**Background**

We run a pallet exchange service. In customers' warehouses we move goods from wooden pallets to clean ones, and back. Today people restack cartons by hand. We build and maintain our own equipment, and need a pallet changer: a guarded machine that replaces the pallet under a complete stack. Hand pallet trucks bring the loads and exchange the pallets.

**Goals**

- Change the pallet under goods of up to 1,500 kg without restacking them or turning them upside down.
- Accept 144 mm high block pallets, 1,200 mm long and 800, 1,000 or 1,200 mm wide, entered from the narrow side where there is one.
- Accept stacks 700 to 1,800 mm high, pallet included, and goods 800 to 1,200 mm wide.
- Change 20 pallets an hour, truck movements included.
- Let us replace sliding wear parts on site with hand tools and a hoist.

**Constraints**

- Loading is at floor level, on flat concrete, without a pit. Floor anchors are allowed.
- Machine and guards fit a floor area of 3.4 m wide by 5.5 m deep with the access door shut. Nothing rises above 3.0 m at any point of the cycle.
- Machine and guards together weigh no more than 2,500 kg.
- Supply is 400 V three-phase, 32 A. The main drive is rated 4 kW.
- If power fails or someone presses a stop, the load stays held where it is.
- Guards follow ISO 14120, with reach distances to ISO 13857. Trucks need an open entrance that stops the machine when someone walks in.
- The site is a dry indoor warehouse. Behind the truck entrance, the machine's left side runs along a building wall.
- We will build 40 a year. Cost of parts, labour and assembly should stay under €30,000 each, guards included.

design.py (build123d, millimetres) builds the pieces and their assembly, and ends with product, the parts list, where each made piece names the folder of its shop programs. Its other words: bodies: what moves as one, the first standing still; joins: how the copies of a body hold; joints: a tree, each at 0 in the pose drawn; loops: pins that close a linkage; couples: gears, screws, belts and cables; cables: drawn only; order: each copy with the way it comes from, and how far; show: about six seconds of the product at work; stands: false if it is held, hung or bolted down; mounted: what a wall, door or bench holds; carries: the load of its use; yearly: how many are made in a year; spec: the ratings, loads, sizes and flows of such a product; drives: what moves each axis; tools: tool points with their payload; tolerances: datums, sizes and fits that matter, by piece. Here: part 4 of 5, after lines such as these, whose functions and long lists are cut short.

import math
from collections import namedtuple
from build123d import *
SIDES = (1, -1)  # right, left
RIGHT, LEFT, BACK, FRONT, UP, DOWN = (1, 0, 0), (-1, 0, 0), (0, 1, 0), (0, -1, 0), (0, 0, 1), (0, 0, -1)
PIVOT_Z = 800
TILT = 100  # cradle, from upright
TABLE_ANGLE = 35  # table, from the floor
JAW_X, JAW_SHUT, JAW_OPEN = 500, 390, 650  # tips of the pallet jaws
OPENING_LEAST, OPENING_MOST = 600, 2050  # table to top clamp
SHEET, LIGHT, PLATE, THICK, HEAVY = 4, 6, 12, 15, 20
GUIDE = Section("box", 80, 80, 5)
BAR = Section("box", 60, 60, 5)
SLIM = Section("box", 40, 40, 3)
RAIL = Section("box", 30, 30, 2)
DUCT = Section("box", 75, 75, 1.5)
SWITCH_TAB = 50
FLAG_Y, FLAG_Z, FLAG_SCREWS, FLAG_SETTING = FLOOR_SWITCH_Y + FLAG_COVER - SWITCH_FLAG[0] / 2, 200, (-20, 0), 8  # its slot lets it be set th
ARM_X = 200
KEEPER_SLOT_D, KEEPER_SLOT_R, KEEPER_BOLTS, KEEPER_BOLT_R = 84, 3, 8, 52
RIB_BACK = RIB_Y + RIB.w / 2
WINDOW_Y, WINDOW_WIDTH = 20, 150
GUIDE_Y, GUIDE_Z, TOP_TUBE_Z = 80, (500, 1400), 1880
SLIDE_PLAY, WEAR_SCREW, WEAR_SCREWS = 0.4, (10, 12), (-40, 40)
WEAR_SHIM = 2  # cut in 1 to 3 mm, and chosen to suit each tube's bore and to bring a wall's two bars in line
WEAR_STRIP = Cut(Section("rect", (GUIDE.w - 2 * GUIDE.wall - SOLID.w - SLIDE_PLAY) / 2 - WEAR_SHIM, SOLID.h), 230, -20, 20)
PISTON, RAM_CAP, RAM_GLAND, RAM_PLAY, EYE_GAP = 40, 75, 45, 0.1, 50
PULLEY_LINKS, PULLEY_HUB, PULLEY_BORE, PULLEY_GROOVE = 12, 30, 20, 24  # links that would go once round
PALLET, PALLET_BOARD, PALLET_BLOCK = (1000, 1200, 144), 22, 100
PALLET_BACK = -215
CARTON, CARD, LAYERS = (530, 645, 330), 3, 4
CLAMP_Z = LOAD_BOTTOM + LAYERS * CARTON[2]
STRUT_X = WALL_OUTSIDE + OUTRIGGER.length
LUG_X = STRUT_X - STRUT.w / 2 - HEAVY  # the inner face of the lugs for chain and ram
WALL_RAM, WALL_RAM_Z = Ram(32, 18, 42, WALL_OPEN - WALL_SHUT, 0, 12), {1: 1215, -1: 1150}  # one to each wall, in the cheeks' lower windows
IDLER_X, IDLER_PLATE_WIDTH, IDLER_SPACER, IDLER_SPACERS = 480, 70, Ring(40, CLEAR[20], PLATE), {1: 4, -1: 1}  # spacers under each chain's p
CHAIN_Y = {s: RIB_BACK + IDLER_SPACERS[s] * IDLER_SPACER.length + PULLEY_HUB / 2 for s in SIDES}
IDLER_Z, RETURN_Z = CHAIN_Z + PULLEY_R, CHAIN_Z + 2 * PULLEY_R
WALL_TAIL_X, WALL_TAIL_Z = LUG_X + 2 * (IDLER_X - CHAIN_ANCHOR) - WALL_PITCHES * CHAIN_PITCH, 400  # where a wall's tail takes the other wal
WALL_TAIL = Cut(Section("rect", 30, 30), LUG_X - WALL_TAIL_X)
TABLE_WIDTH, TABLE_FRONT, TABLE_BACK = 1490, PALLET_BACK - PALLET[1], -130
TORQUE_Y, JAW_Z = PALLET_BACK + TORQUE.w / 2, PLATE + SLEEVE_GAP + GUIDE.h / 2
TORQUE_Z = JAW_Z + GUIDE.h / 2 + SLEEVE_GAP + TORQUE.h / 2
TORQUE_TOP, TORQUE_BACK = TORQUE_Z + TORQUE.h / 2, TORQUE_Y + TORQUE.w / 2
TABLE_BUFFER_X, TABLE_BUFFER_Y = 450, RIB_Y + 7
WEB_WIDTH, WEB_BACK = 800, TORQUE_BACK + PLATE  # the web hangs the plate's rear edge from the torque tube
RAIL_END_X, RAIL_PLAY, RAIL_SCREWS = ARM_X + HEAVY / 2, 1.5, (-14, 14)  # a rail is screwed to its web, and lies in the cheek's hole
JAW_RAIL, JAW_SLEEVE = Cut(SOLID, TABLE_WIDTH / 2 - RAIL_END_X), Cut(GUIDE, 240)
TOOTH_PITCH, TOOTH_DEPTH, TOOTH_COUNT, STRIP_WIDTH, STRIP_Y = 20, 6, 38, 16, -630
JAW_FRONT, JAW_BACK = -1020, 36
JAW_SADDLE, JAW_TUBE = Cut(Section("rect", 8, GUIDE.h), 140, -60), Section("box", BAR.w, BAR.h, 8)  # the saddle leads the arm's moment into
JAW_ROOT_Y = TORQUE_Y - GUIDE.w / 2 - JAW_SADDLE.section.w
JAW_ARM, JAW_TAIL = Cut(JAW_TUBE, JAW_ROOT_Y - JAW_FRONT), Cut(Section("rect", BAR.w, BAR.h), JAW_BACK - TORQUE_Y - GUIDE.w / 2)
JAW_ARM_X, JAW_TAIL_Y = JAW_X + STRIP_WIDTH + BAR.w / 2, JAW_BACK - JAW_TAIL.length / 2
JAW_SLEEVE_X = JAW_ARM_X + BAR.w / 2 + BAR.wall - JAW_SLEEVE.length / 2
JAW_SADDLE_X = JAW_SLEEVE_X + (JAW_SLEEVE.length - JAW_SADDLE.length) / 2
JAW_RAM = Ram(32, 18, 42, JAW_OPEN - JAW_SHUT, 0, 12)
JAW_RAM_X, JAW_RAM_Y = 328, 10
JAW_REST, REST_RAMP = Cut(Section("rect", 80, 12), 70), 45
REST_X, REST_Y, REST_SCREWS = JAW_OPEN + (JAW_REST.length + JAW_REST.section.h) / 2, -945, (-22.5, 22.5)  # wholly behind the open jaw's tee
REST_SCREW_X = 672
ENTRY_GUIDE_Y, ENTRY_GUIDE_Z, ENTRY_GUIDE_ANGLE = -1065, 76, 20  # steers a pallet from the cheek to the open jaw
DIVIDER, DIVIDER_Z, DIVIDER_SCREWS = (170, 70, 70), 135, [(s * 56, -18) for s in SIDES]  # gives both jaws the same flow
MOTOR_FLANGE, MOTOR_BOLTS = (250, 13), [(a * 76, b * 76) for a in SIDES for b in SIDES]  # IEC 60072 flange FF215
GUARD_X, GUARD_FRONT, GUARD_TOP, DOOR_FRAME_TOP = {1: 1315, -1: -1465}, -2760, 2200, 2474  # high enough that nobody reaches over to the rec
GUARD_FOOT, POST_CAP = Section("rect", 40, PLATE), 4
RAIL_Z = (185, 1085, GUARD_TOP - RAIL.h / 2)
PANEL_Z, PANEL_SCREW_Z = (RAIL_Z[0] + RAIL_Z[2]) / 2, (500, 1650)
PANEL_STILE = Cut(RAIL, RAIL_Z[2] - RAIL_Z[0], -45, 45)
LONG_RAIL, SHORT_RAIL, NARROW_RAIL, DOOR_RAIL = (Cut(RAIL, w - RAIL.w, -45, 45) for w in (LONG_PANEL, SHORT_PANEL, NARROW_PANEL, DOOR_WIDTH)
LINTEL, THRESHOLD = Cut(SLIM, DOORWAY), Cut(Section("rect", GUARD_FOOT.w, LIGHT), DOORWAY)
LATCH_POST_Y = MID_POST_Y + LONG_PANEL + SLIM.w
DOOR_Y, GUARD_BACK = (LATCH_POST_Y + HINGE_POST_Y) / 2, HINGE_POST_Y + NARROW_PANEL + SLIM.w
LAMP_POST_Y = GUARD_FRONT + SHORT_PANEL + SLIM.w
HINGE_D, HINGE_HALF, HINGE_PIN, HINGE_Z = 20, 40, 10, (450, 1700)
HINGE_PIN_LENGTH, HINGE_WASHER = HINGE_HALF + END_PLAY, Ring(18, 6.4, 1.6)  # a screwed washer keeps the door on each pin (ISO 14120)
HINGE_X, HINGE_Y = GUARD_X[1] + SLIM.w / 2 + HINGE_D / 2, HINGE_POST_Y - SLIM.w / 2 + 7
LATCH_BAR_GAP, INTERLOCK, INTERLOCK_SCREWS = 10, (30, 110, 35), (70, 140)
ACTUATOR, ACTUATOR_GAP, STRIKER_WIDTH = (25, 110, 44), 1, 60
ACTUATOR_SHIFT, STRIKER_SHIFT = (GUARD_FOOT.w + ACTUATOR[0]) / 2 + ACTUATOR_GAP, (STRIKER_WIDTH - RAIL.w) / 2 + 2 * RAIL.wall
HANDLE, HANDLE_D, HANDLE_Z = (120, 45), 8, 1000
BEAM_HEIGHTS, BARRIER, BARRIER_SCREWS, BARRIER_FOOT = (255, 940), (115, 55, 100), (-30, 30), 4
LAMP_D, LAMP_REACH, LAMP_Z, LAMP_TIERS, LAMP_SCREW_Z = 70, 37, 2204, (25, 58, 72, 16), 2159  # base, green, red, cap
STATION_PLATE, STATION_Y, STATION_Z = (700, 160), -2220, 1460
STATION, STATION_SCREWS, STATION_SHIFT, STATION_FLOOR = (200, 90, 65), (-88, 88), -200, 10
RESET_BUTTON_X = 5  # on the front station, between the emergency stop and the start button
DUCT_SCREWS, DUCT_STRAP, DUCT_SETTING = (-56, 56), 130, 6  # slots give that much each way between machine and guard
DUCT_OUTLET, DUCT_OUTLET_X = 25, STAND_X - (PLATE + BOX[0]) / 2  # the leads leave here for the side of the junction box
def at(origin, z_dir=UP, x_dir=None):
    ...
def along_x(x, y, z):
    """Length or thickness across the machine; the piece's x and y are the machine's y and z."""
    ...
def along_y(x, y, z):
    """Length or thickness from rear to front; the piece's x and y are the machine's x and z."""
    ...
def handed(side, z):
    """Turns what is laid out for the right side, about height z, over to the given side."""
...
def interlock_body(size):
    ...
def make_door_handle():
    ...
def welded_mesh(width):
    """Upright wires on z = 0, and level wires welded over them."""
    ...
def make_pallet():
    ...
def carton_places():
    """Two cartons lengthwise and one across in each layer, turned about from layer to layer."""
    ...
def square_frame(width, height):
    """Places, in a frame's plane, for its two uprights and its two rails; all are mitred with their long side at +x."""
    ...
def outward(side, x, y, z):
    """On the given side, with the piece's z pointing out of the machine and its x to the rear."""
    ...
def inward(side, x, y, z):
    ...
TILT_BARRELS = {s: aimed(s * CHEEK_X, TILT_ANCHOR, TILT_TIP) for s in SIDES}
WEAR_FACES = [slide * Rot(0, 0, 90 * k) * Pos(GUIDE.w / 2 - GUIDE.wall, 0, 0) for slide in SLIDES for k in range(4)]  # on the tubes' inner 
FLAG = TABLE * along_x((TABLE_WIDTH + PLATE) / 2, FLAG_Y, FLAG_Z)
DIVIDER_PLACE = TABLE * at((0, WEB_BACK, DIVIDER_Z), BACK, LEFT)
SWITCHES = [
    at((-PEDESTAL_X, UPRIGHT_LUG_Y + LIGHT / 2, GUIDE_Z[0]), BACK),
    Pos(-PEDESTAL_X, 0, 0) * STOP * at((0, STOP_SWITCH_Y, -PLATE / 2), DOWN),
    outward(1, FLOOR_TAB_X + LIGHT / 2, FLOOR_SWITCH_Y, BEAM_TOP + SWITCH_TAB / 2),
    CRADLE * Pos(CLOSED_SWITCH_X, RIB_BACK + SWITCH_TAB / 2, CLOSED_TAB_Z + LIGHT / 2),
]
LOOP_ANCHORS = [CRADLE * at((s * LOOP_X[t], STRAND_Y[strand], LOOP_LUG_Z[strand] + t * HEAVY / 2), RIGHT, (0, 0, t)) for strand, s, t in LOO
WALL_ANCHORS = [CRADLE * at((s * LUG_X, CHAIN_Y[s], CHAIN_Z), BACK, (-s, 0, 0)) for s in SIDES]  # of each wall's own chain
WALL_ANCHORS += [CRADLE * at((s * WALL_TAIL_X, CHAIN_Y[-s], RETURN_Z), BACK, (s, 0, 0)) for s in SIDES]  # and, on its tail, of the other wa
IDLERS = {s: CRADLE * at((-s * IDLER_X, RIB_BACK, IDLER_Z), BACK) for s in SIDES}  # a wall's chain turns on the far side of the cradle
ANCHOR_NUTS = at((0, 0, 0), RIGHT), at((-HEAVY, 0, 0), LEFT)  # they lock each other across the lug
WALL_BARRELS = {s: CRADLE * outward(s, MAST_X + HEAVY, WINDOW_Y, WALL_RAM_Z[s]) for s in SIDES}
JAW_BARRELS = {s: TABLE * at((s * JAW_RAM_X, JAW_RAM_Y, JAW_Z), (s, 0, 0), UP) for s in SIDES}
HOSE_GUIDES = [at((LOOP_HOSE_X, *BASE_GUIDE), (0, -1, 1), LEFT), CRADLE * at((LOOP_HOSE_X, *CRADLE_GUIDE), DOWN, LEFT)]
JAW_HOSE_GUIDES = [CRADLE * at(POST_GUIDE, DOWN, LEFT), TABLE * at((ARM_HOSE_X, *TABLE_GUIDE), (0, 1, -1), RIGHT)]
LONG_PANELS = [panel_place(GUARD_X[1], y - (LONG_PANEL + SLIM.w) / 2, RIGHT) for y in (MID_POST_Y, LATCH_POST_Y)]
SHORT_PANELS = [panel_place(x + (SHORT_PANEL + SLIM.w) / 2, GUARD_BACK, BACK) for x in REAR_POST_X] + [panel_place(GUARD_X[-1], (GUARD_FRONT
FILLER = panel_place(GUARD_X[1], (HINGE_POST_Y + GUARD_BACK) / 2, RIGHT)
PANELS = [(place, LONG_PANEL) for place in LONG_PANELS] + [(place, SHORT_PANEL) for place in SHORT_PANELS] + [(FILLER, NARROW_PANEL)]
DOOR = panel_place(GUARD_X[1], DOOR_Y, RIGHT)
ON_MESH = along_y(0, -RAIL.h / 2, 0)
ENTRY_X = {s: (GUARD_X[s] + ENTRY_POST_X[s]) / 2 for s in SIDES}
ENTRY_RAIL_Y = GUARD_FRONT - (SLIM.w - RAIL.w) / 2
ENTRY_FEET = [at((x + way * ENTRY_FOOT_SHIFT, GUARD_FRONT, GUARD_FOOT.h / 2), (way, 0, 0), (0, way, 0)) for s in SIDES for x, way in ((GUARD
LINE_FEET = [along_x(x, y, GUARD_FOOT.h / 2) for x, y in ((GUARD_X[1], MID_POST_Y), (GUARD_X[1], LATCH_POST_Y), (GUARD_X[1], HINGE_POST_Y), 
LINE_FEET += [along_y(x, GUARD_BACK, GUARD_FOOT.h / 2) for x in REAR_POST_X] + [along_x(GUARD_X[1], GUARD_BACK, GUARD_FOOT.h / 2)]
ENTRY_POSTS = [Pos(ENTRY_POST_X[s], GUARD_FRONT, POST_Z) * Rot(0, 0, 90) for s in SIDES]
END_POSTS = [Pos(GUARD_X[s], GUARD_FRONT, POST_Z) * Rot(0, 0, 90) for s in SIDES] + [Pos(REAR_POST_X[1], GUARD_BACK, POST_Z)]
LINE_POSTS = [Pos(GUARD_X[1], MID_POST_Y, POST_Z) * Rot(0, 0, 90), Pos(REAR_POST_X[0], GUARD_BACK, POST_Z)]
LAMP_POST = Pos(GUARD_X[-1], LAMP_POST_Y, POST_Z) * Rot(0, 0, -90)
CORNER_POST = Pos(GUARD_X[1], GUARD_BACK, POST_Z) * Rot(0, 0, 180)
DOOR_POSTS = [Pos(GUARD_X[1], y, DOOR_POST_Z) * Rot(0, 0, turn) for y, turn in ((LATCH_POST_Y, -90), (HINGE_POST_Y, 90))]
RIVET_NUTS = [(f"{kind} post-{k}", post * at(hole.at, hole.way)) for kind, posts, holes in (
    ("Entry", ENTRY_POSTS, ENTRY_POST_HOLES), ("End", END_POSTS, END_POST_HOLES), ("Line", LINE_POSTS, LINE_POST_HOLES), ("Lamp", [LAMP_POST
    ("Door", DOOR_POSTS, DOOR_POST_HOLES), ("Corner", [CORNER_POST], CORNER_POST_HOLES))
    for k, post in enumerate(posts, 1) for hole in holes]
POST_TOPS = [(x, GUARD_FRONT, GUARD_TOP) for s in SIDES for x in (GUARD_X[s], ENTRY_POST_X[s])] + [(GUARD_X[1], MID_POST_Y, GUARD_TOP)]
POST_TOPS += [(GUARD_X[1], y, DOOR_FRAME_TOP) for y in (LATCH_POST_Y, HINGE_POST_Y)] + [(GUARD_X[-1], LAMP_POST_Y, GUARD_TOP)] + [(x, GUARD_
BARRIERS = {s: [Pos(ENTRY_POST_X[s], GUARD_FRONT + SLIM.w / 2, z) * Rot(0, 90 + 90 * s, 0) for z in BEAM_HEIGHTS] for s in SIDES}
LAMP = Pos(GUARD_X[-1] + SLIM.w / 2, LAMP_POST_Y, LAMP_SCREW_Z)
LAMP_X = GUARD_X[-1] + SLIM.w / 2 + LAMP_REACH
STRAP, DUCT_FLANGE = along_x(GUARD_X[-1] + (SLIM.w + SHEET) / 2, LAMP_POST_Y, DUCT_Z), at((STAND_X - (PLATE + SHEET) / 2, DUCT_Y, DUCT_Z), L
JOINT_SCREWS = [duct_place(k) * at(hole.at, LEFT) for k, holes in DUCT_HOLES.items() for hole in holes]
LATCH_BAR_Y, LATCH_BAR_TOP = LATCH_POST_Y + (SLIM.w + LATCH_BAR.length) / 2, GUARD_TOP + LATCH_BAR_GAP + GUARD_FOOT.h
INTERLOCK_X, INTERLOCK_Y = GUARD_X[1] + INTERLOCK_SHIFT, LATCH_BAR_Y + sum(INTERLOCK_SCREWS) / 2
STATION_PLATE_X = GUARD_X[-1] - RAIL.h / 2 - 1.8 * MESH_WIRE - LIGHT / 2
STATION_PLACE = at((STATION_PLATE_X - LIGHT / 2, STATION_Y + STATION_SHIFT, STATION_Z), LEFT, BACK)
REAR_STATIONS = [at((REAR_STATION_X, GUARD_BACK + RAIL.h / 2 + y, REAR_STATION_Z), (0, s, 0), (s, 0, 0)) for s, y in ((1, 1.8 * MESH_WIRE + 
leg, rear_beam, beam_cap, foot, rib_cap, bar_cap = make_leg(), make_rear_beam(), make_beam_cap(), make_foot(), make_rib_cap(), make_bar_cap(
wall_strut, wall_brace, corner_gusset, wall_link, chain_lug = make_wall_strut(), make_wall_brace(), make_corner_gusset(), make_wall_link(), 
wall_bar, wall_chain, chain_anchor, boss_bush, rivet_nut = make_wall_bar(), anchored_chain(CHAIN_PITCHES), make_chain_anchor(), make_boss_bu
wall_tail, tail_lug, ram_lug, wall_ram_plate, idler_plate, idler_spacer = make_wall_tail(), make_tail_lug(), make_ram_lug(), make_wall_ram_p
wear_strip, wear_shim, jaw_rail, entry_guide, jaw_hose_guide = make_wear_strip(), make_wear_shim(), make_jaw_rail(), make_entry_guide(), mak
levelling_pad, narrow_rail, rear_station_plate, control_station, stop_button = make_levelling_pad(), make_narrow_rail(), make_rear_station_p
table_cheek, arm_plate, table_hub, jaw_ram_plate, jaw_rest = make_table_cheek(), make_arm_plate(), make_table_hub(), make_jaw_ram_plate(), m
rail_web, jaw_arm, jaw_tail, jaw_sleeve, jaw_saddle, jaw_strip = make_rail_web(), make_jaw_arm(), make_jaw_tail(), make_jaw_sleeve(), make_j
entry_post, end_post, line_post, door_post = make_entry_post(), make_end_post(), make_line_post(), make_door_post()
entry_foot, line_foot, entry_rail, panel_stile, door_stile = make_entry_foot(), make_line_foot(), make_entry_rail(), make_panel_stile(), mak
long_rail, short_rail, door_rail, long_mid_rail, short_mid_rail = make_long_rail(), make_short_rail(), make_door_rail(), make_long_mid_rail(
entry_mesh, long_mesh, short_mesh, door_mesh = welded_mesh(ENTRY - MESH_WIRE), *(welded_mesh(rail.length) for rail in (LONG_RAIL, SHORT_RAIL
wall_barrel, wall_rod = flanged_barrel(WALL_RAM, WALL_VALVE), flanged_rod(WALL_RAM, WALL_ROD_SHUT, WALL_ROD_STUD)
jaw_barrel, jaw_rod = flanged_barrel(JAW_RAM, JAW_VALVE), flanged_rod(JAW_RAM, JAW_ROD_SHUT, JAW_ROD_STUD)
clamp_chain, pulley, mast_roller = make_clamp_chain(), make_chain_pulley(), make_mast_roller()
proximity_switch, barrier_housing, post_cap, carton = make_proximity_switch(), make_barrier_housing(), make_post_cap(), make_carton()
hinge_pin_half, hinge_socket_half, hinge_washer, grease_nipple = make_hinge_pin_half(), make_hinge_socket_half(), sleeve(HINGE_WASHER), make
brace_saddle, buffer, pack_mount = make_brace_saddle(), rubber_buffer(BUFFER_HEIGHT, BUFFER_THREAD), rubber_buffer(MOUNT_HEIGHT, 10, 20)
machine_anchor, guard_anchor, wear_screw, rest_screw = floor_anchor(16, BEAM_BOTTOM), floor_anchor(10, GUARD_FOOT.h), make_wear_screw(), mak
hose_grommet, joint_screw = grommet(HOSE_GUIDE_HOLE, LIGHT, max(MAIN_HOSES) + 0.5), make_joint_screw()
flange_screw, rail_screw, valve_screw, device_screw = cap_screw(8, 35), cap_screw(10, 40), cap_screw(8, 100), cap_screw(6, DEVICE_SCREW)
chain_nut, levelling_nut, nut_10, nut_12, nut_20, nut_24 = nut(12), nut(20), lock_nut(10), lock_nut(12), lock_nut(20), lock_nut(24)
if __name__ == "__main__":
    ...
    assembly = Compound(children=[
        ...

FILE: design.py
        *[CRADLE * Pos(s * STRUT_X, GUIDE_Y, sum(GUIDE_Z) / 2) * wall_link for s in SIDES],  # Wall link
        *[CRADLE * along_x(s * (LUG_X + HEAVY / 2), CHAIN_Y[s], 0) * chain_lug for s in SIDES],  # Chain lug
        *[CRADLE * along_x(s * (LUG_X - WALL_TAIL.length / 2), CHAIN_Y[s], WALL_TAIL_Z) * wall_tail for s in SIDES],  # Wall tail
        *[CRADLE * at((s * (WALL_TAIL_X - HEAVY / 2), CHAIN_Y[-s], RETURN_Z), (s, 0, 0), (0, s, 0)) * tail_lug for s in SIDES],  # Tail lug
        *[CRADLE * outward(s, LUG_X + HEAVY / 2, WINDOW_Y, WALL_RAM_Z[s]) * ram_lug for s in SIDES],  # Ram lug
        *[face * Pos(-WEAR_SHIM / 2, 0, 0) * Rot(0, 90, 0) * wear_shim for face in WEAR_FACES],  # Wear shim
        *[face * Pos(-WEAR_SHIM - WEAR_STRIP.section.w / 2, 0, 0) * wear_strip for face in WEAR_FACES],  # Wear strip
        *[face * at((GUIDE.wall, 0, z), RIGHT) * wear_screw for face in WEAR_FACES for z in WEAR_SCREWS],  # Wear screw, thread lock
        *[WALL_BARRELS[s] * Pos(0, 0, HEAVY / 2) * wall_ram_plate for s in SIDES],  # Wall ram plate
        *[WALL_BARRELS[s] * wall_barrel for s in SIDES],  # Wall ram barrel
        *[CRADLE * outward(s, LUG_X, WINDOW_Y, WALL_RAM_Z[s]) * wall_rod for s in SIDES],  # Wall ram rod
        *[WALL_BARRELS[s] * Pos(x, y, HEAVY) * flange_screw for s in SIDES for x, y in flange_screws(WALL_RAM)],  # Flange screw
        *[CRADLE * outward(s, LUG_X + HEAVY, WINDOW_Y, WALL_RAM_Z[s]) * nut_12 for s in SIDES],  # Wall nut
        *[place * wall_chain for place in WALL_ANCHORS[:2]],  # Wall chain
        *[place * chain_anchor for place in WALL_ANCHORS[2:]],  # Chain anchor
        *[place * side * chain_nut for place in WALL_ANCHORS for side in ANCHOR_NUTS],  # Chain nut
        *[CRADLE * along_y(s * IDLER_X, RIB_BACK - HEAVY / 2, 0) * idler_plate for s in SIDES],  # Idler plate
        *[IDLERS[s] * Pos(0, 0, (k + 0.5) * IDLER_SPACER.length) * idler_spacer for s in SIDES for k in range(IDLER_SPACERS[s])],  # Idler spacer
        *[IDLERS[s] * Pos(0, 0, CHAIN_Y[s] - RIB_BACK) * pulley for s in SIDES],  # Chain pulley
        IDLERS[1] * Pos(0, 0, CHAIN_Y[1] - RIB_BACK + PULLEY_HUB / 2) * hex_bolt(20, 100),  # Long idler bolt, thread lock-1
        IDLERS[-1] * Pos(0, 0, CHAIN_Y[-1] - RIB_BACK + PULLEY_HUB / 2) * hex_bolt(20, 60),  # Short idler bolt, thread lock-1

        TABLE * Pos(0, 0, PLATE / 2) * make_table_plate(),  # Table plate-1
        TABLE * Pos(0, 0, PLATE / 2) * make_table_sill(),  # Table sill-1
        TABLE * along_y(0, WEB_BACK - PLATE / 2, 0) * make_table_web(),  # Table web-1
        *[TABLE * along_x(s * (TABLE_WIDTH - PLATE) / 2, 0, 0) * table_cheek for s in SIDES],  # Table cheek
        *[TABLE * handed(s, ENTRY_GUIDE_Z) * Pos(TABLE_WIDTH / 2 - PLATE, ENTRY_GUIDE_Y, 0) * entry_guide for s in SIDES],  # Entry guide
        FLAG * make_switch_flag(),  # Switch flag-1
        *[FLAG * Pos(y, 0, PLATE / 2) * cap_screw(8, 20) for y in FLAG_SCREWS],  # Flag screw
        *[TABLE * along_x(s * ARM_X, 0, 0) * rail_web for s in SIDES],  # Rail web
        TABLE * along_x(0, TORQUE_Y, TORQUE_Z) * make_torque_tube(),  # Torque tube-1
        *[TABLE * along_x(s * (ARM_X + t * (EYE_GAP + THICK) / 2), 0, 0) * arm_plate for t in SIDES for s in SIDES],  # Arm plate
        *[TABLE * outward(s, ARM_X, 0, PIVOT_Z) * table_hub for s in SIDES],  # Table hub
        *[TABLE * along_x(s * (JAW_RAM_X + HEAVY / 2), 0, 0) * jaw_ram_plate for s in SIDES],  # Jaw ram plate
        *[TABLE * Pos(s * TABLE_BUFFER_X, TABLE_BUFFER_Y, TORQUE_TOP) * buffer for s in SIDES],  # Buffer
        *[TABLE * at((s * REST_X, REST_Y, PLATE + JAW_REST.section.h / 2), (s, 0, 0), (0, s, 0)) * jaw_rest for s in SIDES],  # Jaw rest
        *[TABLE * at((s * REST_SCREW_X, REST_Y + y, 0), DOWN) * rest_screw for s in SIDES for y in REST_SCREWS],  # Rest screw
        *[TABLE * along_x(s * JAW_SLEEVE_X, TORQUE_Y, JAW_Z) * jaw_sleeve for s in SIDES],  # Jaw sleeve
        *[TABLE * outward(s, JAW_SADDLE_X, JAW_ROOT_Y + JAW_SADDLE.section.w / 2, JAW_Z) * jaw_saddle for s in SIDES],  # Jaw saddle
        *[TABLE * along_y(s * JAW_ARM_X, JAW_FRONT + JAW_ARM.length / 2, JAW_Z) * jaw_arm for s in SIDES],  # Jaw arm
        *[TABLE * along_y(s * JAW_ARM_X, JAW_TAIL_Y, JAW_Z) * jaw_tail for s in SIDES],  # Jaw tail
        *[TABLE * handed(s, JAW_Z) * Pos(JAW_X, STRIP_Y, 0) * jaw_strip for s in SIDES],  # Jaw strip
        *[TABLE * along_y(s * JAW_ARM_X, JAW_FRONT - SHEET / 2, JAW_Z) * bar_cap for s in SIDES],  # Bar cap
        *[TABLE * outward(s, RAIL_END_X + JAW_RAIL.length / 2, TORQUE_Y, JAW_Z) * jaw_rail for s in SIDES],  # Jaw rail
        *[TABLE * inward(s, RAIL_END_X - HEAVY, TORQUE_Y + y, JAW_Z) * rail_screw for s in SIDES for y in RAIL_SCREWS],  # Rail screw, thread lock
        DIVIDER_PLACE * make_flow_divider(),  # Flow divider-1
        *[DIVIDER_PLACE * Pos(x, y, DIVIDER[2]) * cap_screw(8, 80) for x, y in DIVIDER_SCREWS],  # Divider screw
        *[JAW_BARRELS[s] * jaw_barrel for s in SIDES],  # Jaw ram barrel
        *[TABLE * outward(s, JAW_X + STRIP_WIDTH, JAW_RAM_Y, JAW_Z) * jaw_rod for s in SIDES],  # Jaw ram rod
        *[JAW_BARRELS[s] * Pos(x, y, HEAVY) * flange_screw for s in SIDES for x, y in flange_screws(JAW_RAM)],  # Flange screw
        *[TABLE * outward(s, JAW_ARM_X + BAR.w / 2, JAW_RAM_Y, JAW_Z) * nut_12 for s in SIDES],  # Jaw nut
        TABLE * Pos(0, PALLET_BACK - PALLET[1] / 2, PLATE) * make_pallet(),  # Pallet-1
        *[CRADLE * place * carton for place in carton_places()],  # Carton

        *[place * entry_post for place in ENTRY_POSTS],  # Entry post
        *[place * end_post for place in END_POSTS],  # End post
        *[place * line_post for place in LINE_POSTS],  # Line post
        LAMP_POST * make_lamp_post(),  # Lamp post-1
        CORNER_POST * make_corner_post(),  # Corner post-1
        *[place * door_post for place in DOOR_POSTS],  # Door post
        *[place * rivet_nut for post, place in RIVET_NUTS],  # Rivet nut
        along_y(GUARD_X[1], DOOR_Y, DOOR_FRAME_TOP - SLIM.h / 2) * make_lintel(),  # Lintel-1
        along_y(GUARD_X[1], DOOR_Y, THRESHOLD.section.h / 2) * make_threshold(),  # Threshold-1
        *[place * entry_foot for place in ENTRY_FEET],  # Entry foot
        *[place * line_foot for place in LINE_FEET],  # Line foot
        *[place * at(hole.at, BACK) * guard_anchor for feet, holes in ((ENTRY_FEET, ENTRY_FOOT_HOLES), (LINE_FEET, LINE_FOOT_HOLES)) for place in feet for hole in holes],  # Guard anchor
        *[Pos(*top) * post_cap for top in POST_TOPS],  # Post cap
        *[along_x(ENTRY_X[s], ENTRY_RAIL_Y, z) * entry_rail for s in SIDES for z in RAIL_Z],  # Entry rail
        *[at((ENTRY_X[s], ENTRY_RAIL_Y + RAIL.w / 2, PANEL_Z), BACK, LEFT) * entry_mesh for s in SIDES],  # Entry mesh
        *[panel * place * panel_stile for panel, width in PANELS for place in square_frame(width - RAIL.w, PANEL_STILE.length)[0]],  # Panel stile
        *[panel * place * long_rail for panel in LONG_PANELS for place in square_frame(LONG_RAIL.length, PANEL_STILE.length)[1]],  # Long rail
        *[panel * place * short_rail for panel in SHORT_PANELS for place in square_frame(SHORT_RAIL.length, PANEL_STILE.length)[1]],  # Short rail
        *[panel * along_x(0, 0, RAIL_Z[1] - PANEL_Z) * long_mid_rail for panel in LONG_PANELS],  # Long mid rail
        *[panel * along_x(0, 0, RAIL_Z[1] - PANEL_Z) * short_mid_rail for panel in SHORT_PANELS],  # Short mid rail
        *[panel * ON_MESH * long_mesh for panel in LONG_PANELS],  # Long mesh
        *[panel * ON_MESH * short_mesh for panel in SHORT_PANELS],  # Short mesh
        *[FILLER * place * narrow_rail for place in square_frame(NARROW_RAIL.length, PANEL_STILE.length)[1]],  # Narrow rail
        FILLER * along_x(0, 0, RAIL_Z[1] - PANEL_Z) * make_narrow_mid_rail(),  # Narrow mid rail-1
        FILLER * ON_MESH * welded_mesh(NARROW_RAIL.length),  # Narrow mesh-1
        *[panel * at((s * (width / 2 - RAIL.wall), 0, z - PANEL_Z), (-s, 0, 0)) * device_screw for panel, width in PANELS for s in SIDES for z in PANEL_SCREW_Z],  # Panel screw
        *[DOOR * place * door_stile for place in square_frame(DOOR_RAIL.length, PANEL_STILE.length)[0]],  # Door stile
        *[DOOR * place * door_rail for place in square_frame(DOOR_RAIL.length, PANEL_STILE.length)[1]],  # Door rail
        DOOR * along_x(0, 0, RAIL_Z[1] - PANEL_Z) * make_door_mid_rail(),  # Door mid rail-1
        DOOR * ON_MESH * door_mesh,  # Door mesh-1
        *[Pos(HINGE_X, HINGE_Y, z) * hinge_pin_half for z in HINGE_Z],  # Hinge pin half
        *[Pos(HINGE_X, HINGE_Y, z) * hinge_socket_half for z in HINGE_Z],  # Hinge socket half
        *[Pos(HINGE_X, HINGE_Y, z + HINGE_PIN_LENGTH) * hinge_washer for z in HINGE_Z],  # Hinge washer
        *[Pos(HINGE_X, HINGE_Y, z + HINGE_PIN_LENGTH + HINGE_WASHER.length) * device_screw for z in HINGE_Z],  # Hinge screw
        along_x(GUARD_X[1] - (RAIL.w + SHEET) / 2, LATCH_POST_Y + (SLIM.w + SWITCH_TAB) / 2, RAIL_Z[1]) * make_door_stop(),  # Door stop-1
        along_y(GUARD_X[1], LATCH_BAR_Y, LATCH_BAR_TOP - GUARD_FOOT.h / 2) * make_latch_bar(),  # Latch bar-1
        Pos(GUARD_X[1] + STRIKER_SHIFT, INTERLOCK_Y, GUARD_TOP + LIGHT / 2) * make_striker_plate(),  # Striker plate-1
        Pos(GUARD_X[1] + ACTUATOR_SHIFT, INTERLOCK_Y, GUARD_TOP + LIGHT) * interlock_body(ACTUATOR),  # Interlock actuator-1

        *[Pos(GUARD_X[1] + ACTUATOR_SHIFT, LATCH_BAR_Y + y, GUARD_TOP + LIGHT + ACTUATOR[2]) * cap_screw(6, 50) for y in INTERLOCK_SCREWS],  # Actuator screw
        DOOR * at((-DOOR_RAIL.length / 2 - 0.75 * HANDLE_D, -RAIL.h / 2, HANDLE_Z - PANEL_Z), FRONT, UP) * make_door_handle(),  # Door handle-1
        Pos(INTERLOCK_X, INTERLOCK_Y, LATCH_BAR_TOP) * interlock_body(INTERLOCK),  # Door interlock-1
        *[Pos(INTERLOCK_X, LATCH_BAR_Y + y, LATCH_BAR_TOP + INTERLOCK[2]) * cap_screw(6, 45) for y in INTERLOCK_SCREWS],  # Interlock screw
        *[place * barrier_housing for place in BARRIERS[1]],  # Barrier receiver
        *[place * barrier_housing for place in BARRIERS[-1]],  # Barrier sender
        *[place * at((0, BARRIER_FOOT, z), BACK) * device_screw for s in SIDES for place in BARRIERS[s] for z in BARRIER_SCREWS],  # Device screw
        LAMP * make_stack_light_base(),  # Stack light base-1
        LAMP * at((6, 0, 0), RIGHT) * device_screw,  # Device screw-13
        Pos(LAMP_X, LAMP_POST_Y, LAMP_Z + sum(LAMP_TIERS[:1])) * lamp_tier(LAMP_TIERS[1]),  # Green lamp-1
        Pos(LAMP_X, LAMP_POST_Y, LAMP_Z + sum(LAMP_TIERS[:2])) * lamp_tier(LAMP_TIERS[2]),  # Red lamp-1
        Pos(LAMP_X, LAMP_POST_Y, LAMP_Z + sum(LAMP_TIERS[:3])) * lamp_tier(LAMP_TIERS[3]),  # Lamp cap-1
        along_x(STATION_PLATE_X, STATION_Y, STATION_Z) * make_station_plate(),  # Station plate-1
        *[place * Pos(0, 0, -LIGHT / 2) * rear_station_plate for place in REAR_STATIONS],  # Rear station plate
        *[place * control_station for place in (STATION_PLACE, *REAR_STATIONS)],  # Control station
        *[place * Pos(x, 0, STATION[2]) * stop_button for place, x in zip((STATION_PLACE, *REAR_STATIONS), (-40, -40, 0))],  # Emergency stop button
        STATION_PLACE * Pos(40, 0, STATION[2]) * push_button(28),  # Start button-1
        STATION_PLACE * Pos(RESET_BUTTON_X, 0, STATION[2]) * push_button(28),  # Reset button-1
        REAR_STATIONS[0] * Pos(40, 0, STATION[2]) * make_reset_key_switch(),  # Reset key switch-1
        *[STATION_PLACE * Pos(x, 0, STATION_FLOOR) * device_screw for x in STATION_SCREWS],  # Device screw
        duct_place(0) * make_trunking_riser(),  # Trunking riser-1
        duct_place(1) * make_trunking_corner(),  # Trunking corner-1
        duct_place(2) * make_trunking_guard_run(),  # Trunking guard run-1
        duct_place(3) * make_trunking_step_out(),  # Trunking step out-1
        duct_place(4) * make_trunking_column_run(),  # Trunking column run-1
        duct_place(5) * make_trunking_step_back(),  # Trunking step back-1
        duct_place(6) * make_trunking_wall_run(),  # Trunking wall run-1
        duct_place(7) * make_trunking_cross_run(),  # Trunking cross run-1
        STRAP * make_trunking_strap(),  # Trunking strap-1
        DUCT_FLANGE * make_trunking_flange(),  # Trunking flange-1
        *[STRAP * Pos(0, z, SHEET / 2) * device_screw for z in DUCT_SCREWS],  # Device screw
        *[DUCT_FLANGE * Pos(y, 0, SHEET / 2) * device_screw for y in DUCT_SCREWS],  # Device screw
        *[place * Pos(x, 0, STATION_FLOOR) * device_screw for place in REAR_STATIONS for x in STATION_SCREWS],  # Device screw
        *[place * joint_screw for place in JOINT_SCREWS],  # Joint screw
        duct_place(7) * at(OUTLET_HOLES[0].at, RIGHT) * Pos(0, 0, DUCT.wall / 2) * grommet(DUCT_OUTLET, DUCT.wall, DUCT_OUTLET - 5),  # Trunking grommet-1
    ])


# ================================================================ the product
BOTH = ((1, 1), (2, -1))  # copy number and side
HAND = {1: "right", -1: "left"}
BLUE, YELLOW, ZINC, BLACK = "#1c1f2e paint", "#e2cd2e paint", "zinc steel", "black plastic"
FLOOR, LOCKED_SCREW = Location(), "Wear screw, thread lock"
SLIDE_TUBES = ["Guide tube-1"] * 2 + ["Guide tube-2"] * 2 + ["Jaw sleeve-1", "Jaw sleeve-2"]
JOINS = []


def each(piece, *numbers):
    return [f"{piece}-{k}" for k in numbers]


def span(piece, first, last):
    return each(piece, *range(first, last + 1))


def spot(frame, point):
    return [round(v, 3) for v in (frame * Pos(*point)).position]


def heading(frame, way):
    return [round(v, 6) for v in ((frame * Pos(*way)).position - frame.position).normalized()]


def put(copies, way=None, travel=100, frame=FLOOR, **joined):
    """A step of assembly; weld= and press= name the copies that these are joined to."""
    copies = [copies] if isinstance(copies, str) else copies
    JOINS.extend([copy, other, how] for how, others in joined.items() for other in ([others] if isinstance(others, str) else others) for copy in copies)
    return {"put": copies, **({"from": heading(frame, way), "travel": travel} if way else {})}


def thread_in(copies, frame, *moves):
    """A step of assembly in several straight moves, from the place outward."""
    return {"put": [copies] if isinstance(copies, str) else copies, "path": [[round(v, 3) for v in (frame * Pos(*move)).position - frame.position] for move in moves]}


def members(steps):
    return [copy for step in steps for copy in (members(step["steps"]) if "group" in step else step["put"]) if not copy.startswith("@")]


def unit(name, steps, way=None, travel=100, frame=FLOOR, **joined):
    """Built aside, then brought in as one."""
    return [{"group": name, "steps": steps}, put("@" + name, way, travel, frame, **joined)]


def across(side):
    return side, 0, 0


# All welds are MAG fillet or butt welds.
base_frame = [
    put("Cross beam-1"),
    *[put(f"Leg-{k}", across(s), weld="Cross beam-1") for k, s in BOTH],
    put(each("Rear beam", 1, 2), BACK, weld="Cross beam-1"),
    put("Tail beam-1", BACK, weld=each("Rear beam", 1, 2)),
    *[put(f"Beam cap-{k + n}", way, weld=f"Leg-{k}") for n, way in ((0, FRONT), (2, BACK)) for k, s in BOTH],
    *[put(f"Beam cap-{k + 4}", across(s), weld="Tail beam-1") for k, s in BOTH],
    *[put(each("Foot", k, k + 2), DOWN, weld=f"Leg-{k}") for k, s in BOTH],
    put(each("Foot", 5, 6), DOWN, weld="Tail beam-1"),
    put("Pack tray-1", DOWN, weld="Rear beam-2"),
    put("Box stand-1", UP, weld="Pack tray-1"),
    put("Switch tab-1", UP, weld="Leg-1"),
    *[put(each("Tilt lug", k, k + 1), UP, weld="Tail beam-1") for k in (1, 3)],
    put(each("Pedestal post", 1, 2), UP, weld="Cross beam-1"),
    *[put(f"Brace saddle-{k}", UP, weld=f"Rear beam-{k}") for k, s in BOTH],
    *[put(f"Pedestal brace-{k}", (0, 1, 1), weld=[f"Pedestal post-{k}", f"Brace saddle-{k}"]) for k, s in BOTH],
    *[put(f"Pedestal gusset-{k}", (s, 0, 1), weld=[f"Pedestal post-{k}", "Cross beam-1"]) for k, s in BOTH],
    *[put(f"Pedestal plate-{k + n}", across(t * s), weld=[f"Pedestal post-{k}", f"Pedestal brace-{k}"]) for n, t in ((0, 1), (2, -1)) for k, s in BOTH],
    *[put(f"Pedestal hub-{k}", across(s), 120, weld=each("Pedestal plate", k, k + 2)) for k, s in BOTH],
    *[put(f"Stop pad-{k}", (0, 0.26, 0.97), weld=each("Pedestal plate", k, k + 2)) for k, s in BOTH],
    put("Switch lug-1", FRONT, weld=each("Pedestal plate", 2, 4)),
    put("Hose guide-1", LEFT, weld="Pedestal plate-2"),
]
base_fittings = [
    *[step for k, way in enumerate((RIGHT, LEFT, RIGHT, LEFT, BACK, BACK, LEFT), 1) for step in (
        put(f"Levelling pad-{k}", way), *unit(f"leveller {k}", [put(f"Levelling screw-{k}"), put(f"Levelling nut-{k}", DOWN, 50)], UP, 50))],
    put(span("Machine anchor", 1, 6), UP, 50),
    put(each("Buffer", 1, 2), UP, 30, STOP),
    *[put(f"Proximity switch-{k + 1}", UP, 80, SWITCHES[k]) for k in range(3)],
    put(span("Pack mount", 1, 4), UP, 30),
    put(span("Grommet", 1, 3), UP, 30, HOSE_GUIDES[0]),
    put(["Oil tank-1", "Pump shaft-1"], UP, 100),
    put(span("Mount nut", 1, 4), UP, 30),
    put(["Pump motor-1", "Motor rotor-1"], UP, 100),
    *[thread_in(f"Motor bolt, thread lock-{k}", FLOOR, (0, 0, 60), (x, y, 0)) for k, (x, y) in enumerate(MOTOR_BOLTS, 1)],
    put("Manifold-1", UP, 100),
    put(span("Manifold screw", 1, 4), UP, 400),
    put("Junction box-1", LEFT),
    put(span("Device screw", 1, 4) + ["Earth terminal-1"], LEFT, 30),
    put("Earth bolt-1", LEFT, 30),
]


def bushes(hub, first, frame):
    return [put(f"Pivot bush-{first + 2 * (k - 1) + n}", across(t), 50, frame, press=f"{hub}-{k}") for k, s in BOTH for n, t in enumerate(SIDES)]


def wear_set(n, way):
    """Shims and strips go in greased at the mouth of the nth slide; the tips of set screws in its tube dowel them, and the bar shuts them in."""
    steps = []
    for k in range(4 * n - 3, 4 * n + 1):
        face, screws = WEAR_FACES[k - 1], each(LOCKED_SCREW, 2 * k - 1, 2 * k)
        steps += [put(f"Wear shim-{k}", way, 250), put(f"Wear strip-{k}", way, 250), put(screws, RIGHT, 30, face, glue=SLIDE_TUBES[n - 1])]  # anaerobic thread lock
    return steps


def with_inner_nut(anchor, number, frame):
    """The numbers count all anchor bolts: the clamp's eight, then the walls' four."""
    return [put(anchor), put(f"Chain nut-{2 * number - 1}", LEFT, 60, frame)]


def anchor_fitted(copy, number, frame, travel):
    return [*unit(f"anchor {number}", with_inner_nut(copy, number, frame), RIGHT, travel, frame), put(f"Chain nut-{2 * number}", LEFT, 30, frame)]


def loop_anchors(piece, before):
    return [step for k in range(4) for step in anchor_fitted(f"{piece}-{k + 1}", before + k + 1, LOOP_ANCHORS[before + k], 250)]


cradle_frame = [
    put("Back wall-1"),
    put("Back rail-1", BACK, 100, CRADLE, weld="Back wall-1"),
    put(each("Back stile", 1, 2) + each("Centre rib", 1, 2) + ["Middle rib-1"], BACK, 100, CRADLE, weld=["Back wall-1", "Back rail-1"]),
    put("Belly rib-1", BACK, 100, CRADLE, weld="Back rail-1"),
    put("Rib cap-3", UP, 50, CRADLE, weld="Middle rib-1"),
    *[put(f"Rib cap-{k}", UP, 50, CRADLE, weld=f"Back stile-{k}") for k, s in BOTH],
    put(each("Mast channel", 1, 2), BACK, 150, CRADLE, weld="Back wall-1"),
    *[put(span("Side rib", 4 * k - 3, 4 * k), BACK, 150, CRADLE, weld=["Back wall-1", f"Back stile-{k}", f"Mast channel-{k}"]) for k, s in BOTH],
    *[put(f"Head block-{2 * k - 1}", UP, 60, CRADLE, weld=f"Centre rib-{k}") for k, s in BOTH],
    *[put(f"Head block-{2 * k}", across(s), 60, CRADLE, weld=f"Mast channel-{k}") for k, s in BOTH],
    put("Mast foot-1", BACK, 250, CRADLE, weld=each("Mast channel", 1, 2) + each("Centre rib", 1, 2)),
    *[put(f"Idler plate-{k}", BACK, 100, CRADLE, weld=["Back rail-1", f"Side rib-{4 * k - 3}"]) for k, s in BOTH],
    put("Switch tab-2", BACK, 100, CRADLE, weld="Back rail-1"),
    put("Hose guide-2", BACK, 100, CRADLE, weld="Side rib-6"),
    *[put(f"Cradle cheek-{k}", BACK, 200, CRADLE, weld=[f"Mast channel-{k}", "Mast foot-1"]) for k, s in BOTH],
    *[put(each(piece, k), across(s), 130, CRADLE, weld=f"Cradle cheek-{k}") for piece in ("Cradle hub", "Ram boss") for k, s in BOTH],
    *[put(f"Wall ram plate-{k}", across(s), 50, CRADLE, weld=f"Cradle cheek-{k}") for k, s in BOTH],
    put([*each("Guide tube", 1, 2), "Top tube-1"], RIGHT, 1300, CRADLE, weld=each("Cradle cheek", 1, 2)),
    put("Hose post-1", BACK, 150, CRADLE, weld="Guide tube-2"),
    put("Jaw hose guide-1", BACK, 150, CRADLE, weld="Hose post-1"),
    *[put(f"Top tube cap-{k}", across(s), 50, CRADLE, weld="Top tube-1") for k, s in BOTH],
    *[put(each("Swing lug", k, k + 1), BACK, 100, CRADLE, weld="Top tube-1") for k in (1, 3)],
    put(each("Anchor lug", 1, 2), DOWN, 150, CRADLE, weld="Guide tube-2"),
    *[put(f"Boss bush-{k}", across(s), 60, CRADLE, press=f"Ram boss-{k}") for k, s in BOTH],
    *bushes("Cradle hub", 1, CRADLE),
    put(each("Grease nipple", 1, 2), BACK, 20, CRADLE),
]
clamp_frame = [
    put("Clamp plate-1"),
    put("Clamp nose-1", UP, 100, CRADLE, weld="Clamp plate-1"),
    *[put(f"Bar cap-{k}", across(s), 50, CRADLE, weld="Clamp nose-1") for k, s in BOTH],
    put(each("Clamp arm", 1, 2), UP, 100, CRADLE, weld=["Clamp plate-1", "Clamp nose-1"]),
    put("Clamp rib-1", UP, 100, CRADLE, weld=["Clamp plate-1", *each("Clamp arm", 1, 2)]),
    *[put(f"Clamp blade-{k}", (0, 1, 1), 200, CRADLE, weld=f"Clamp arm-{k}") for k, s in BOTH],
    put("Clamp yoke-1", BACK, 100, CRADLE, weld=each("Clamp blade", 1, 2)),
    put(each("Yoke lug", 1, 2), BACK, 100, CRADLE, weld="Clamp yoke-1"),
    *[put(each(piece, 2 * k - 1, 2 * k), across(t * s), 70, CRADLE) for piece, t in (("Mast roller", 1), ("Roller nut", -1)) for k, s in BOTH],
    *loop_anchors("Chain anchor", 4),
]
clamp_drive = [
    put(["Clamp ram barrel-1", "Clamp ram rod-1"], UP, 1950, CRADLE),
    *[thread_in(f"Chain pulley-{2 * k - 1 + n}", CRADLE, (s * 60, 0, 0), away) for k, s in BOTH for n, away in enumerate(((0, 0, 500), (0, 400, 0)))],
    *[put(each("Pulley nut", 2 * k - 1, 2 * k), across(s), 40, CRADLE) for k, s in BOTH],
]
wall_drive = [step for k, s in BOTH for step in (
    *wear_set(k, across(s)), *wear_set(k + 2, across(s)),
    put([f"Wall ram barrel-{k}", f"Wall ram rod-{k}"], across(-s), 1300, CRADLE), put(span("Flange screw", 4 * k - 3, 4 * k), across(s), 50, CRADLE))]
idlers = [
    *[put(f"Idler spacer-{k}", BACK, 120, CRADLE) for k in range(1, sum(IDLER_SPACERS.values()) + 1)],
    put("Chain pulley-5", BACK, 120, CRADLE),
    thread_in("Chain pulley-6", CRADLE, (200, 0, 0), (0, 0, -200)),
    put(["Long idler bolt, thread lock-1", "Short idler bolt, thread lock-1"], BACK, 130, CRADLE),
]
cradle_fittings = [
    *loop_anchors("Clamp chain", 0),
    *unit("carriage", clamp_frame, UP, 1100, CRADLE),
    *clamp_drive,
    put("Mast head-1", UP, 80, CRADLE),
    put(span("Head bolt", 1, 4) + ["Clamp ram nut-2"], UP, 70, CRADLE),
    put("Clamp ram nut-1", DOWN, 40, CRADLE),
    *wall_drive,
    put(span("Grommet", 4, 8), UP, 30, CRADLE),
    put("Valve block-1", LEFT, 100, CRADLE),
    put(each("Valve screw", 1, 2), LEFT, 110, CRADLE),
    put("Proximity switch-4", UP, 50, CRADLE),
]


def wall_frame(k, s):
    out, skin, stiles = across(s), f"Side wall-{k}", each("Wall stile", 2 * k - 1, 2 * k)
    steps = [put(skin), put(stiles, out, 100, CRADLE, weld=skin), put(each("Wall rail", 2 * k - 1, 2 * k) + span("Wall rib", 3 * k - 2, 3 * k), out, 100, CRADLE, weld=[skin, *stiles])]
    bars = each("Wall bar", 2 * k - 1, 2 * k)
    for n, rib, bar in zip((2 * k - 1, 2 * k), each("Wall rib", 3 * k - 2, 3 * k), bars):
        steps += [
            put(f"Outrigger-{n}", out, 100, CRADLE, weld=[stiles[0], rib]),
            put(f"Wall strut-{n}", BACK, 100, CRADLE, weld=f"Outrigger-{n}"),
            put(f"Wall brace-{n}", (s, -1, 0), 100, CRADLE, weld=[f"Outrigger-{n}", rib]),
            put(f"Corner gusset-{n}", (-s, 1, 0), 100, CRADLE, weld=[f"Outrigger-{n}", f"Wall strut-{n}"]),
            put(bar, BACK, 100, CRADLE, weld=f"Wall strut-{n}"),
        ]
    return steps + [
        put(f"Wall link-{k}", out, 100, CRADLE, weld=bars),
        put(f"Ram lug-{k}", across(-s), 50, CRADLE, weld=f"Wall link-{k}"),
        put(f"Chain lug-{k}", across(-s), 50, CRADLE, weld=f"Wall strut-{2 * k - 1}"),
        put(f"Wall tail-{k}", across(-s), 50, CRADLE, weld=f"Chain lug-{k}"),
        put(f"Tail lug-{k}", across(-s), 50, CRADLE, weld=f"Wall tail-{k}"),
    ]


def wall_fitted(k, s):
    steps = [*wall_frame(k, s), *anchor_fitted(f"Wall chain-{k}", 8 + k, WALL_ANCHORS[k - 1], 90), *anchor_fitted(f"Chain anchor-{4 + k}", 10 + k, WALL_ANCHORS[k + 1], 90)]
    return [*unit(f"{HAND[s]} wall", steps, across(s), 1300, CRADLE), put(f"Wall nut-{k}", across(s), 30, CRADLE)]


table_frame = [
    put("Table plate-1"),
    put("Table sill-1", BACK, 100, TABLE, weld="Table plate-1"),
    put(each("Table cheek", 1, 2), UP, 100, TABLE, weld=["Table plate-1", "Table sill-1"]),
    *[put(f"Entry guide-{k}", across(-s), 50, TABLE, weld=f"Table cheek-{k}") for k, s in BOTH],
    put("Torque tube-1", UP, 200, TABLE, weld=each("Table cheek", 1, 2)),
    put("Table web-1", BACK, 150, TABLE, weld=["Table sill-1", "Torque tube-1"]),
    put(each("Rail web", 1, 2), FRONT, 150, TABLE, weld=["Table web-1", "Torque tube-1"]),
    put(each("Jaw ram plate", 1, 2), BACK, 150, TABLE, weld=["Table web-1", "Table sill-1"]),
    *[put(each("Arm plate", k, k + 1), (0, 1, 1), 150, TABLE, weld=["Table web-1", "Torque tube-1"]) for k in (1, 3)],
    *[put(f"Table hub-{k}", across(s), 120, TABLE, weld=each("Arm plate", k, k + 2)) for k, s in BOTH],
    put("Jaw hose guide-2", RIGHT, 100, TABLE, weld="Arm plate-4"),
    *bushes("Table hub", 5, TABLE),
    put(each("Grease nipple", 3, 4), BACK, 20, TABLE),
    put(each("Grommet", 9, 10), UP, 30, JAW_HOSE_GUIDES[1]),
    put("Switch flag-1", RIGHT, 50, TABLE),
    put(each("Flag screw", 1, 2), RIGHT, 30, TABLE),
    put("Flow divider-1", BACK, 150, TABLE),
    put(each("Divider screw", 1, 2), BACK, 100, TABLE),
    put(each("Buffer", 3, 4) + each("Jaw rest", 1, 2), UP, 30, TABLE),
    put(span("Rest screw", 1, 4), DOWN, 30, TABLE),
    *[put([f"Jaw ram barrel-{k}", f"Jaw ram rod-{k}"], BACK, 400, TABLE) for k, s in BOTH],
    *[put(span("Flange screw", 4 * k + 5, 4 * k + 8), across(s), 50, TABLE) for k, s in BOTH],
]
jaw_rails = [step for k, s in BOTH for step in (
    put(f"Jaw rail-{k}", across(s), 560, TABLE), thread_in(each("Rail screw, thread lock", 2 * k - 1, 2 * k), TABLE, (-s * 50, 0, 0), (0, -200, 0), (0, 0, 300)))]


def jaw_fitted(k, s):
    sleeve, saddle, arm, tail = (f"Jaw {part}-{k}" for part in ("sleeve", "saddle", "arm", "tail"))
    steps = [
        put(sleeve), put(saddle, FRONT, 50, TABLE, weld=sleeve), put(arm, FRONT, 50, TABLE, weld=saddle), put(tail, BACK, 50, TABLE, weld=sleeve),
        put(f"Jaw strip-{k}", across(-s), 50, TABLE, weld=arm), put(f"Bar cap-{k + 2}", FRONT, 50, TABLE, weld=arm),
        *wear_set(k + 4, across(-s)),
    ]
    return [{"group": f"{HAND[s]} jaw", "steps": steps}, thread_in(f"@{HAND[s]} jaw", TABLE, (s * 80, 0, 0), (0, -38, 0), (-s * 40, 0, 0), (0, -242, 0), (0, 0, 200)), put(f"Jaw nut-{k}", across(s), 30, TABLE)]


def ram_pins(pin, first, numbers, aside=(0, 0, -50)):
    """Pins from outside, their retainers and bolts from inside."""
    return [step for n, (k, s) in zip(numbers, BOTH + BOTH) for step in (
        put(f"{pin}-{n}", across(s), 100), put(f"Pin retainer-{first + n}", across(-s), 20), thread_in(f"Retainer bolt, thread lock-{first + n}", FLOOR, (-s * 17, 0, 0), aside))]


def guard_frame(stiles, rails, mid_rail, mesh, frame):
    return [put(stiles[0]), put([*rails, mid_rail], LEFT, 50, frame, weld=stiles[0]), put(stiles[1], LEFT, 50, frame, weld=[*rails, mid_rail]),
            put(mesh, FRONT, 50, frame, weld=[*stiles, *rails, mid_rail])]


def panel_fitted(n):
    size, k = [(size, k + 1) for size, places in (("Long", LONG_PANELS), ("Short", SHORT_PANELS), ("Narrow", [FILLER])) for k in range(len(places))][n - 1]
    frame = PANELS[n - 1][0]
    steps = guard_frame(each("Panel stile", 2 * n - 1, 2 * n), each(f"{size} rail", 2 * k - 1, 2 * k), f"{size} mid rail-{k}", f"{size} mesh-{k}", frame)
    return [*unit(f"panel {n}", steps, FRONT, 200, frame),
            *[thread_in(each("Panel screw", 4 * n - 5 + 2 * k, 4 * n - 4 + 2 * k), frame, (-s * 50, 0, 0), (0, 100, 0), (0, 0, 2500)) for k, s in BOTH]]


def entry_frame(k, s):
    rails = span("Entry rail", 3 * k - 2, 3 * k)
    steps = [put(f"End post-{k}"), put(rails, across(-s), 50, weld=f"End post-{k}"), put(f"Entry post-{k}", across(-s), 50, weld=rails),
             put(f"Entry foot-{2 * k - 1}", DOWN, 50, weld=f"End post-{k}"), put(f"Entry foot-{2 * k}", DOWN, 50, weld=f"Entry post-{k}"), put(f"Entry mesh-{k}", BACK, 50, weld=rails)]
    return unit(f"{HAND[s]} entry", steps, UP, 100)


door_frame = [
    put("Door post-1"), put(["Lintel-1", "Latch bar-1", "Door stop-1"], BACK, 50, weld="Door post-1"), put("Door post-2", BACK, 50, weld="Lintel-1"),
    *[put(f"Line foot-{k + 1}", DOWN, 50, weld=f"Door post-{k}") for k in (1, 2)],
    put("Threshold-1", DOWN, 50, weld=each("Line foot", 2, 3)),
    put(each("Hinge pin half", 1, 2), RIGHT, 50, weld="Door post-2"),
]
door_leaf = [*guard_frame(each("Door stile", 1, 2), each("Door rail", 1, 2), "Door mid rail-1", "Door mesh-1", DOOR), put(each("Hinge socket half", 1, 2), RIGHT, 50, weld="Door stile-1"),
             put("Door handle-1", RIGHT, 50, weld="Door stile-2"), put("Striker plate-1", UP, 50, weld="Door rail-1"), put("Interlock actuator-1", UP, 50), put(each("Actuator screw", 1, 2), UP, 60)]
guards = [
    *[step for k, s in BOTH for step in entry_frame(k, s)],
    *[step for post, foot in (("Line post-1", 1), ("Lamp post-1", 4), ("Line post-2", 5), ("End post-3", 6), ("Corner post-1", 7))
      for step in unit(post.lower(), [put(post), put(f"Line foot-{foot}", DOWN, 50, weld=post)], UP, 100)],
    *unit("door frame", door_frame, UP, 100),
    *[put(f"Rivet nut-{k}", DOWN, 20, place, crimp=post) for k, (post, place) in enumerate(RIVET_NUTS, 1)],
    *[step for n in range(1, len(PANELS) + 1) for step in panel_fitted(n)],
    thread_in(span("Guard anchor", 1, 18), FLOOR, (0, 0, 60), (300, 300, 0)), put(span("Post cap", 1, len(POST_TOPS)), UP, 30),
    {"group": "door", "steps": door_leaf}, {**put("@door", UP, 50), "turn": {"at": [HINGE_X, HINGE_Y, 0], "axis": UP, "angle": 90}},
    put(each("Hinge washer", 1, 2), UP, 20), put(each("Hinge screw", 1, 2), UP, 30),
    put("Door interlock-1", UP, 50), put(each("Interlock screw", 1, 2), UP, 60),
    put(each("Barrier receiver", 1, 2) + each("Barrier sender", 1, 2), BACK, 50), put(span("Device screw", 5, 12), BACK, 70),
    put("Station plate-1", LEFT, 50, weld="Short mesh-3"),
    *unit("station", [put("Control station-1"), put(["Emergency stop button-1", "Start button-1", "Reset button-1"], LEFT, 30)], LEFT, 50), put(each("Device screw", 14, 15), LEFT, 80),
    *[step for k, (place, buttons) in enumerate(zip(REAR_STATIONS, (["Emergency stop button-2", "Reset key switch-1"], ["Emergency stop button-3"])), 1) for step in (
        put(f"Rear station plate-{k}", UP, 50, place, weld="Short mesh-1"), *unit(f"rear station {k}", [put(f"Control station-{k + 1}"), put(buttons, UP, 30, place)], UP, 50, place),
        put(each("Device screw", 2 * k + 18, 2 * k + 19), UP, 80, place))],
]
CAPPED_POSTS = ["End post-1", "Entry post-1", "End post-2", "Entry post-2", "Line post-1", "Door post-1", "Door post-2", "Lamp post-1", "Line post-2", "End post-3", "Corner post-1"]
JOINS += [[f"Post cap-{k}", post, "press"] for k, post in enumerate(CAPPED_POSTS, 1)]
TRUNKING = [f"Trunking {part}" for part in ("riser", "corner", "guard run", "step out", "column run", "step back", "wall run", "cross run")]
trunking = [
    put(f"{TRUNKING[0]}-1"),
    *[put(f"{TRUNKING[k]}-1", UP, 50, duct_place(k), weld=f"{TRUNKING[k - 1]}-1") for k in range(1, len(TRUNKING))],
    put("Trunking strap-1", LEFT, 30, weld="Trunking guard run-1"),
    put("Trunking flange-1", RIGHT, 30, weld="Trunking cross run-1"),
    put("Trunking grommet-1", FRONT, 30),
    *[put(f"Joint screw-{k}", UP, 20, place) for k, place in enumerate(JOINT_SCREWS, 1)],
]
walls, jaws = {s: wall_fitted(k, s) for k, s in BOTH}, {s: jaw_fitted(k, s) for k, s in BOTH}
order = [
    *unit("base", base_frame),
    *base_fittings,
    *[put([f"Tilt ram barrel-{k}", f"Tilt ram rod-{k}"], BACK, 700, TILT_BARRELS[s]) for k, s in BOTH],
    *ram_pins("Tilt pin", 0, (1, 2)),
    *unit("table", [*table_frame, *jaws[1], *jaws[-1], *jaw_rails], FRONT, 1200),
    *unit("cradle", [*cradle_frame, *cradle_fittings], UP, 900),
    put(span("Pivot shim", 1, 4), BACK, 130, CRADLE),
    put("Pivot shaft-1", RIGHT, 950),
    *[put(f"Keeper-{k}", across(s), 30) for k, s in BOTH],
    put(span("Keeper bolt, thread lock", 1, KEEPER_BOLTS), RIGHT, 40), put(span("Keeper bolt, thread lock", KEEPER_BOLTS + 1, 2 * KEEPER_BOLTS), LEFT, 40),
    put("Pin retainer-9", RIGHT, 20), put("Retainer bolt, thread lock-9", RIGHT, 30),
    *ram_pins("Tilt pin", 0, (3, 4), (0, -450, 100)),
    *[thread_in([f"Swing ram barrel-{k}", f"Swing ram rod-{k}"], FLOOR, (0, 0, -130), (0, 1500, 0)) for k, s in BOTH],
    *ram_pins("Swing pin", 4, range(1, 5)),
    *walls[-1], *walls[1], *idlers,
    *guards,
    *unit("trunking", trunking, UP, 2000), put(each("Device screw", 16, 17), RIGHT, 30), put(each("Device screw", 18, 19), LEFT, 30),
    *unit("stack light", [put("Stack light base-1"), *[put(tier, UP, 30) for tier in ("Green lamp-1", "Red lamp-1", "Lamp cap-1")]], RIGHT, 100), put("Device screw-13", RIGHT, 20),
    put("Pallet-1", FRONT, 1300, TABLE),
    *[put(f"Carton-{k}", FRONT, 1300, CRADLE, rests=on) for layer in range(0, 3 * LAYERS, 6)
      for k, on in ((layer + 1, []), (layer + 2, []), (layer + 3, each("Carton", layer + 1, layer + 2)), (layer + 6, []), (layer + 4, f"Carton-{layer + 6}"), (layer + 5, f"Carton-{layer + 6}"))],
]


def ram_pin_set(pin, first, numbers):
    return each(pin, *numbers) + [f"{piece}-{first + n}" for piece in ("Pin retainer", "Retainer bolt, thread lock") for n in numbers]


on_carriage, wall_rods = members(clamp_frame), each("Wall ram rod", 1, 2)
on_clamp_ram = ["Clamp ram barrel-1", *span("Chain pulley", 1, 4), *span("Pulley nut", 1, 4)]
bodies = {
    "base": members(base_frame),
    "cradle": [copy for copy in members(cradle_frame + cradle_fittings + idlers) if copy not in on_carriage + on_clamp_ram + wall_rods]
    + ram_pin_set("Tilt pin", 0, (3, 4)) + ram_pin_set("Swing pin", 4, (1, 2)),
    "table": [copy for copy in members(table_frame + jaw_rails) if not copy.startswith("Jaw ram rod")] + ram_pin_set("Swing pin", 4, (3, 4)),
    "clamp ram": on_clamp_ram,
    "top clamp": on_carriage,
    **{f"{HAND[s]} wall": [*members(walls[s]), wall_rods[k - 1]] for k, s in BOTH},
    **{f"{HAND[s]} jaw": [*members(jaws[s]), f"Jaw ram rod-{k}"] for k, s in BOTH},
    **{f"{HAND[s]} {ram} {part}": [f"{ram.title()} ram {part}-{k}"] for ram in ("tilt", "swing") for part in ("barrel", "rod") for k, s in BOTH},
    "door": members(door_leaf),
    "pump": ["Motor rotor-1", "Pump shaft-1"],
    "pallet": ["Pallet-1"],
    "goods": span("Carton", 1, 3 * LAYERS),
}

SHUT = TILT - TABLE_ANGLE  # the swing that brings the table up to the cradle
PIVOT, TILT_AXIS, MAST_AXIS = [0, 0, PIVOT_Z], LEFT, heading(CRADLE, UP)
CLAMP_RANGE = [PLATE + opening - CLAMP_Z for opening in (OPENING_LEAST, OPENING_MOST)]


def joint(name, kind, on, moves, point, axis, limits, **more):
    return {"name": name, "type": kind, "on": on, "moves": moves, "at": list(point), "axis": list(axis), "range": list(limits), **more}


def ram_joints(name, on, barrels, ram, out, lean):
    return [step for s in SIDES for step in (
        joint(f"{HAND[s]} {name} barrel", "hinge", on, f"{HAND[s]} {name} barrel", barrels[s].position, RIGHT, lean),
        joint(f"{HAND[s]} {name} rod", "slide", f"{HAND[s]} {name} barrel", f"{HAND[s]} {name} rod", barrels[s].position, heading(barrels[s], UP), (ram.shut - out, ram.shut + ram.stroke - out)))]
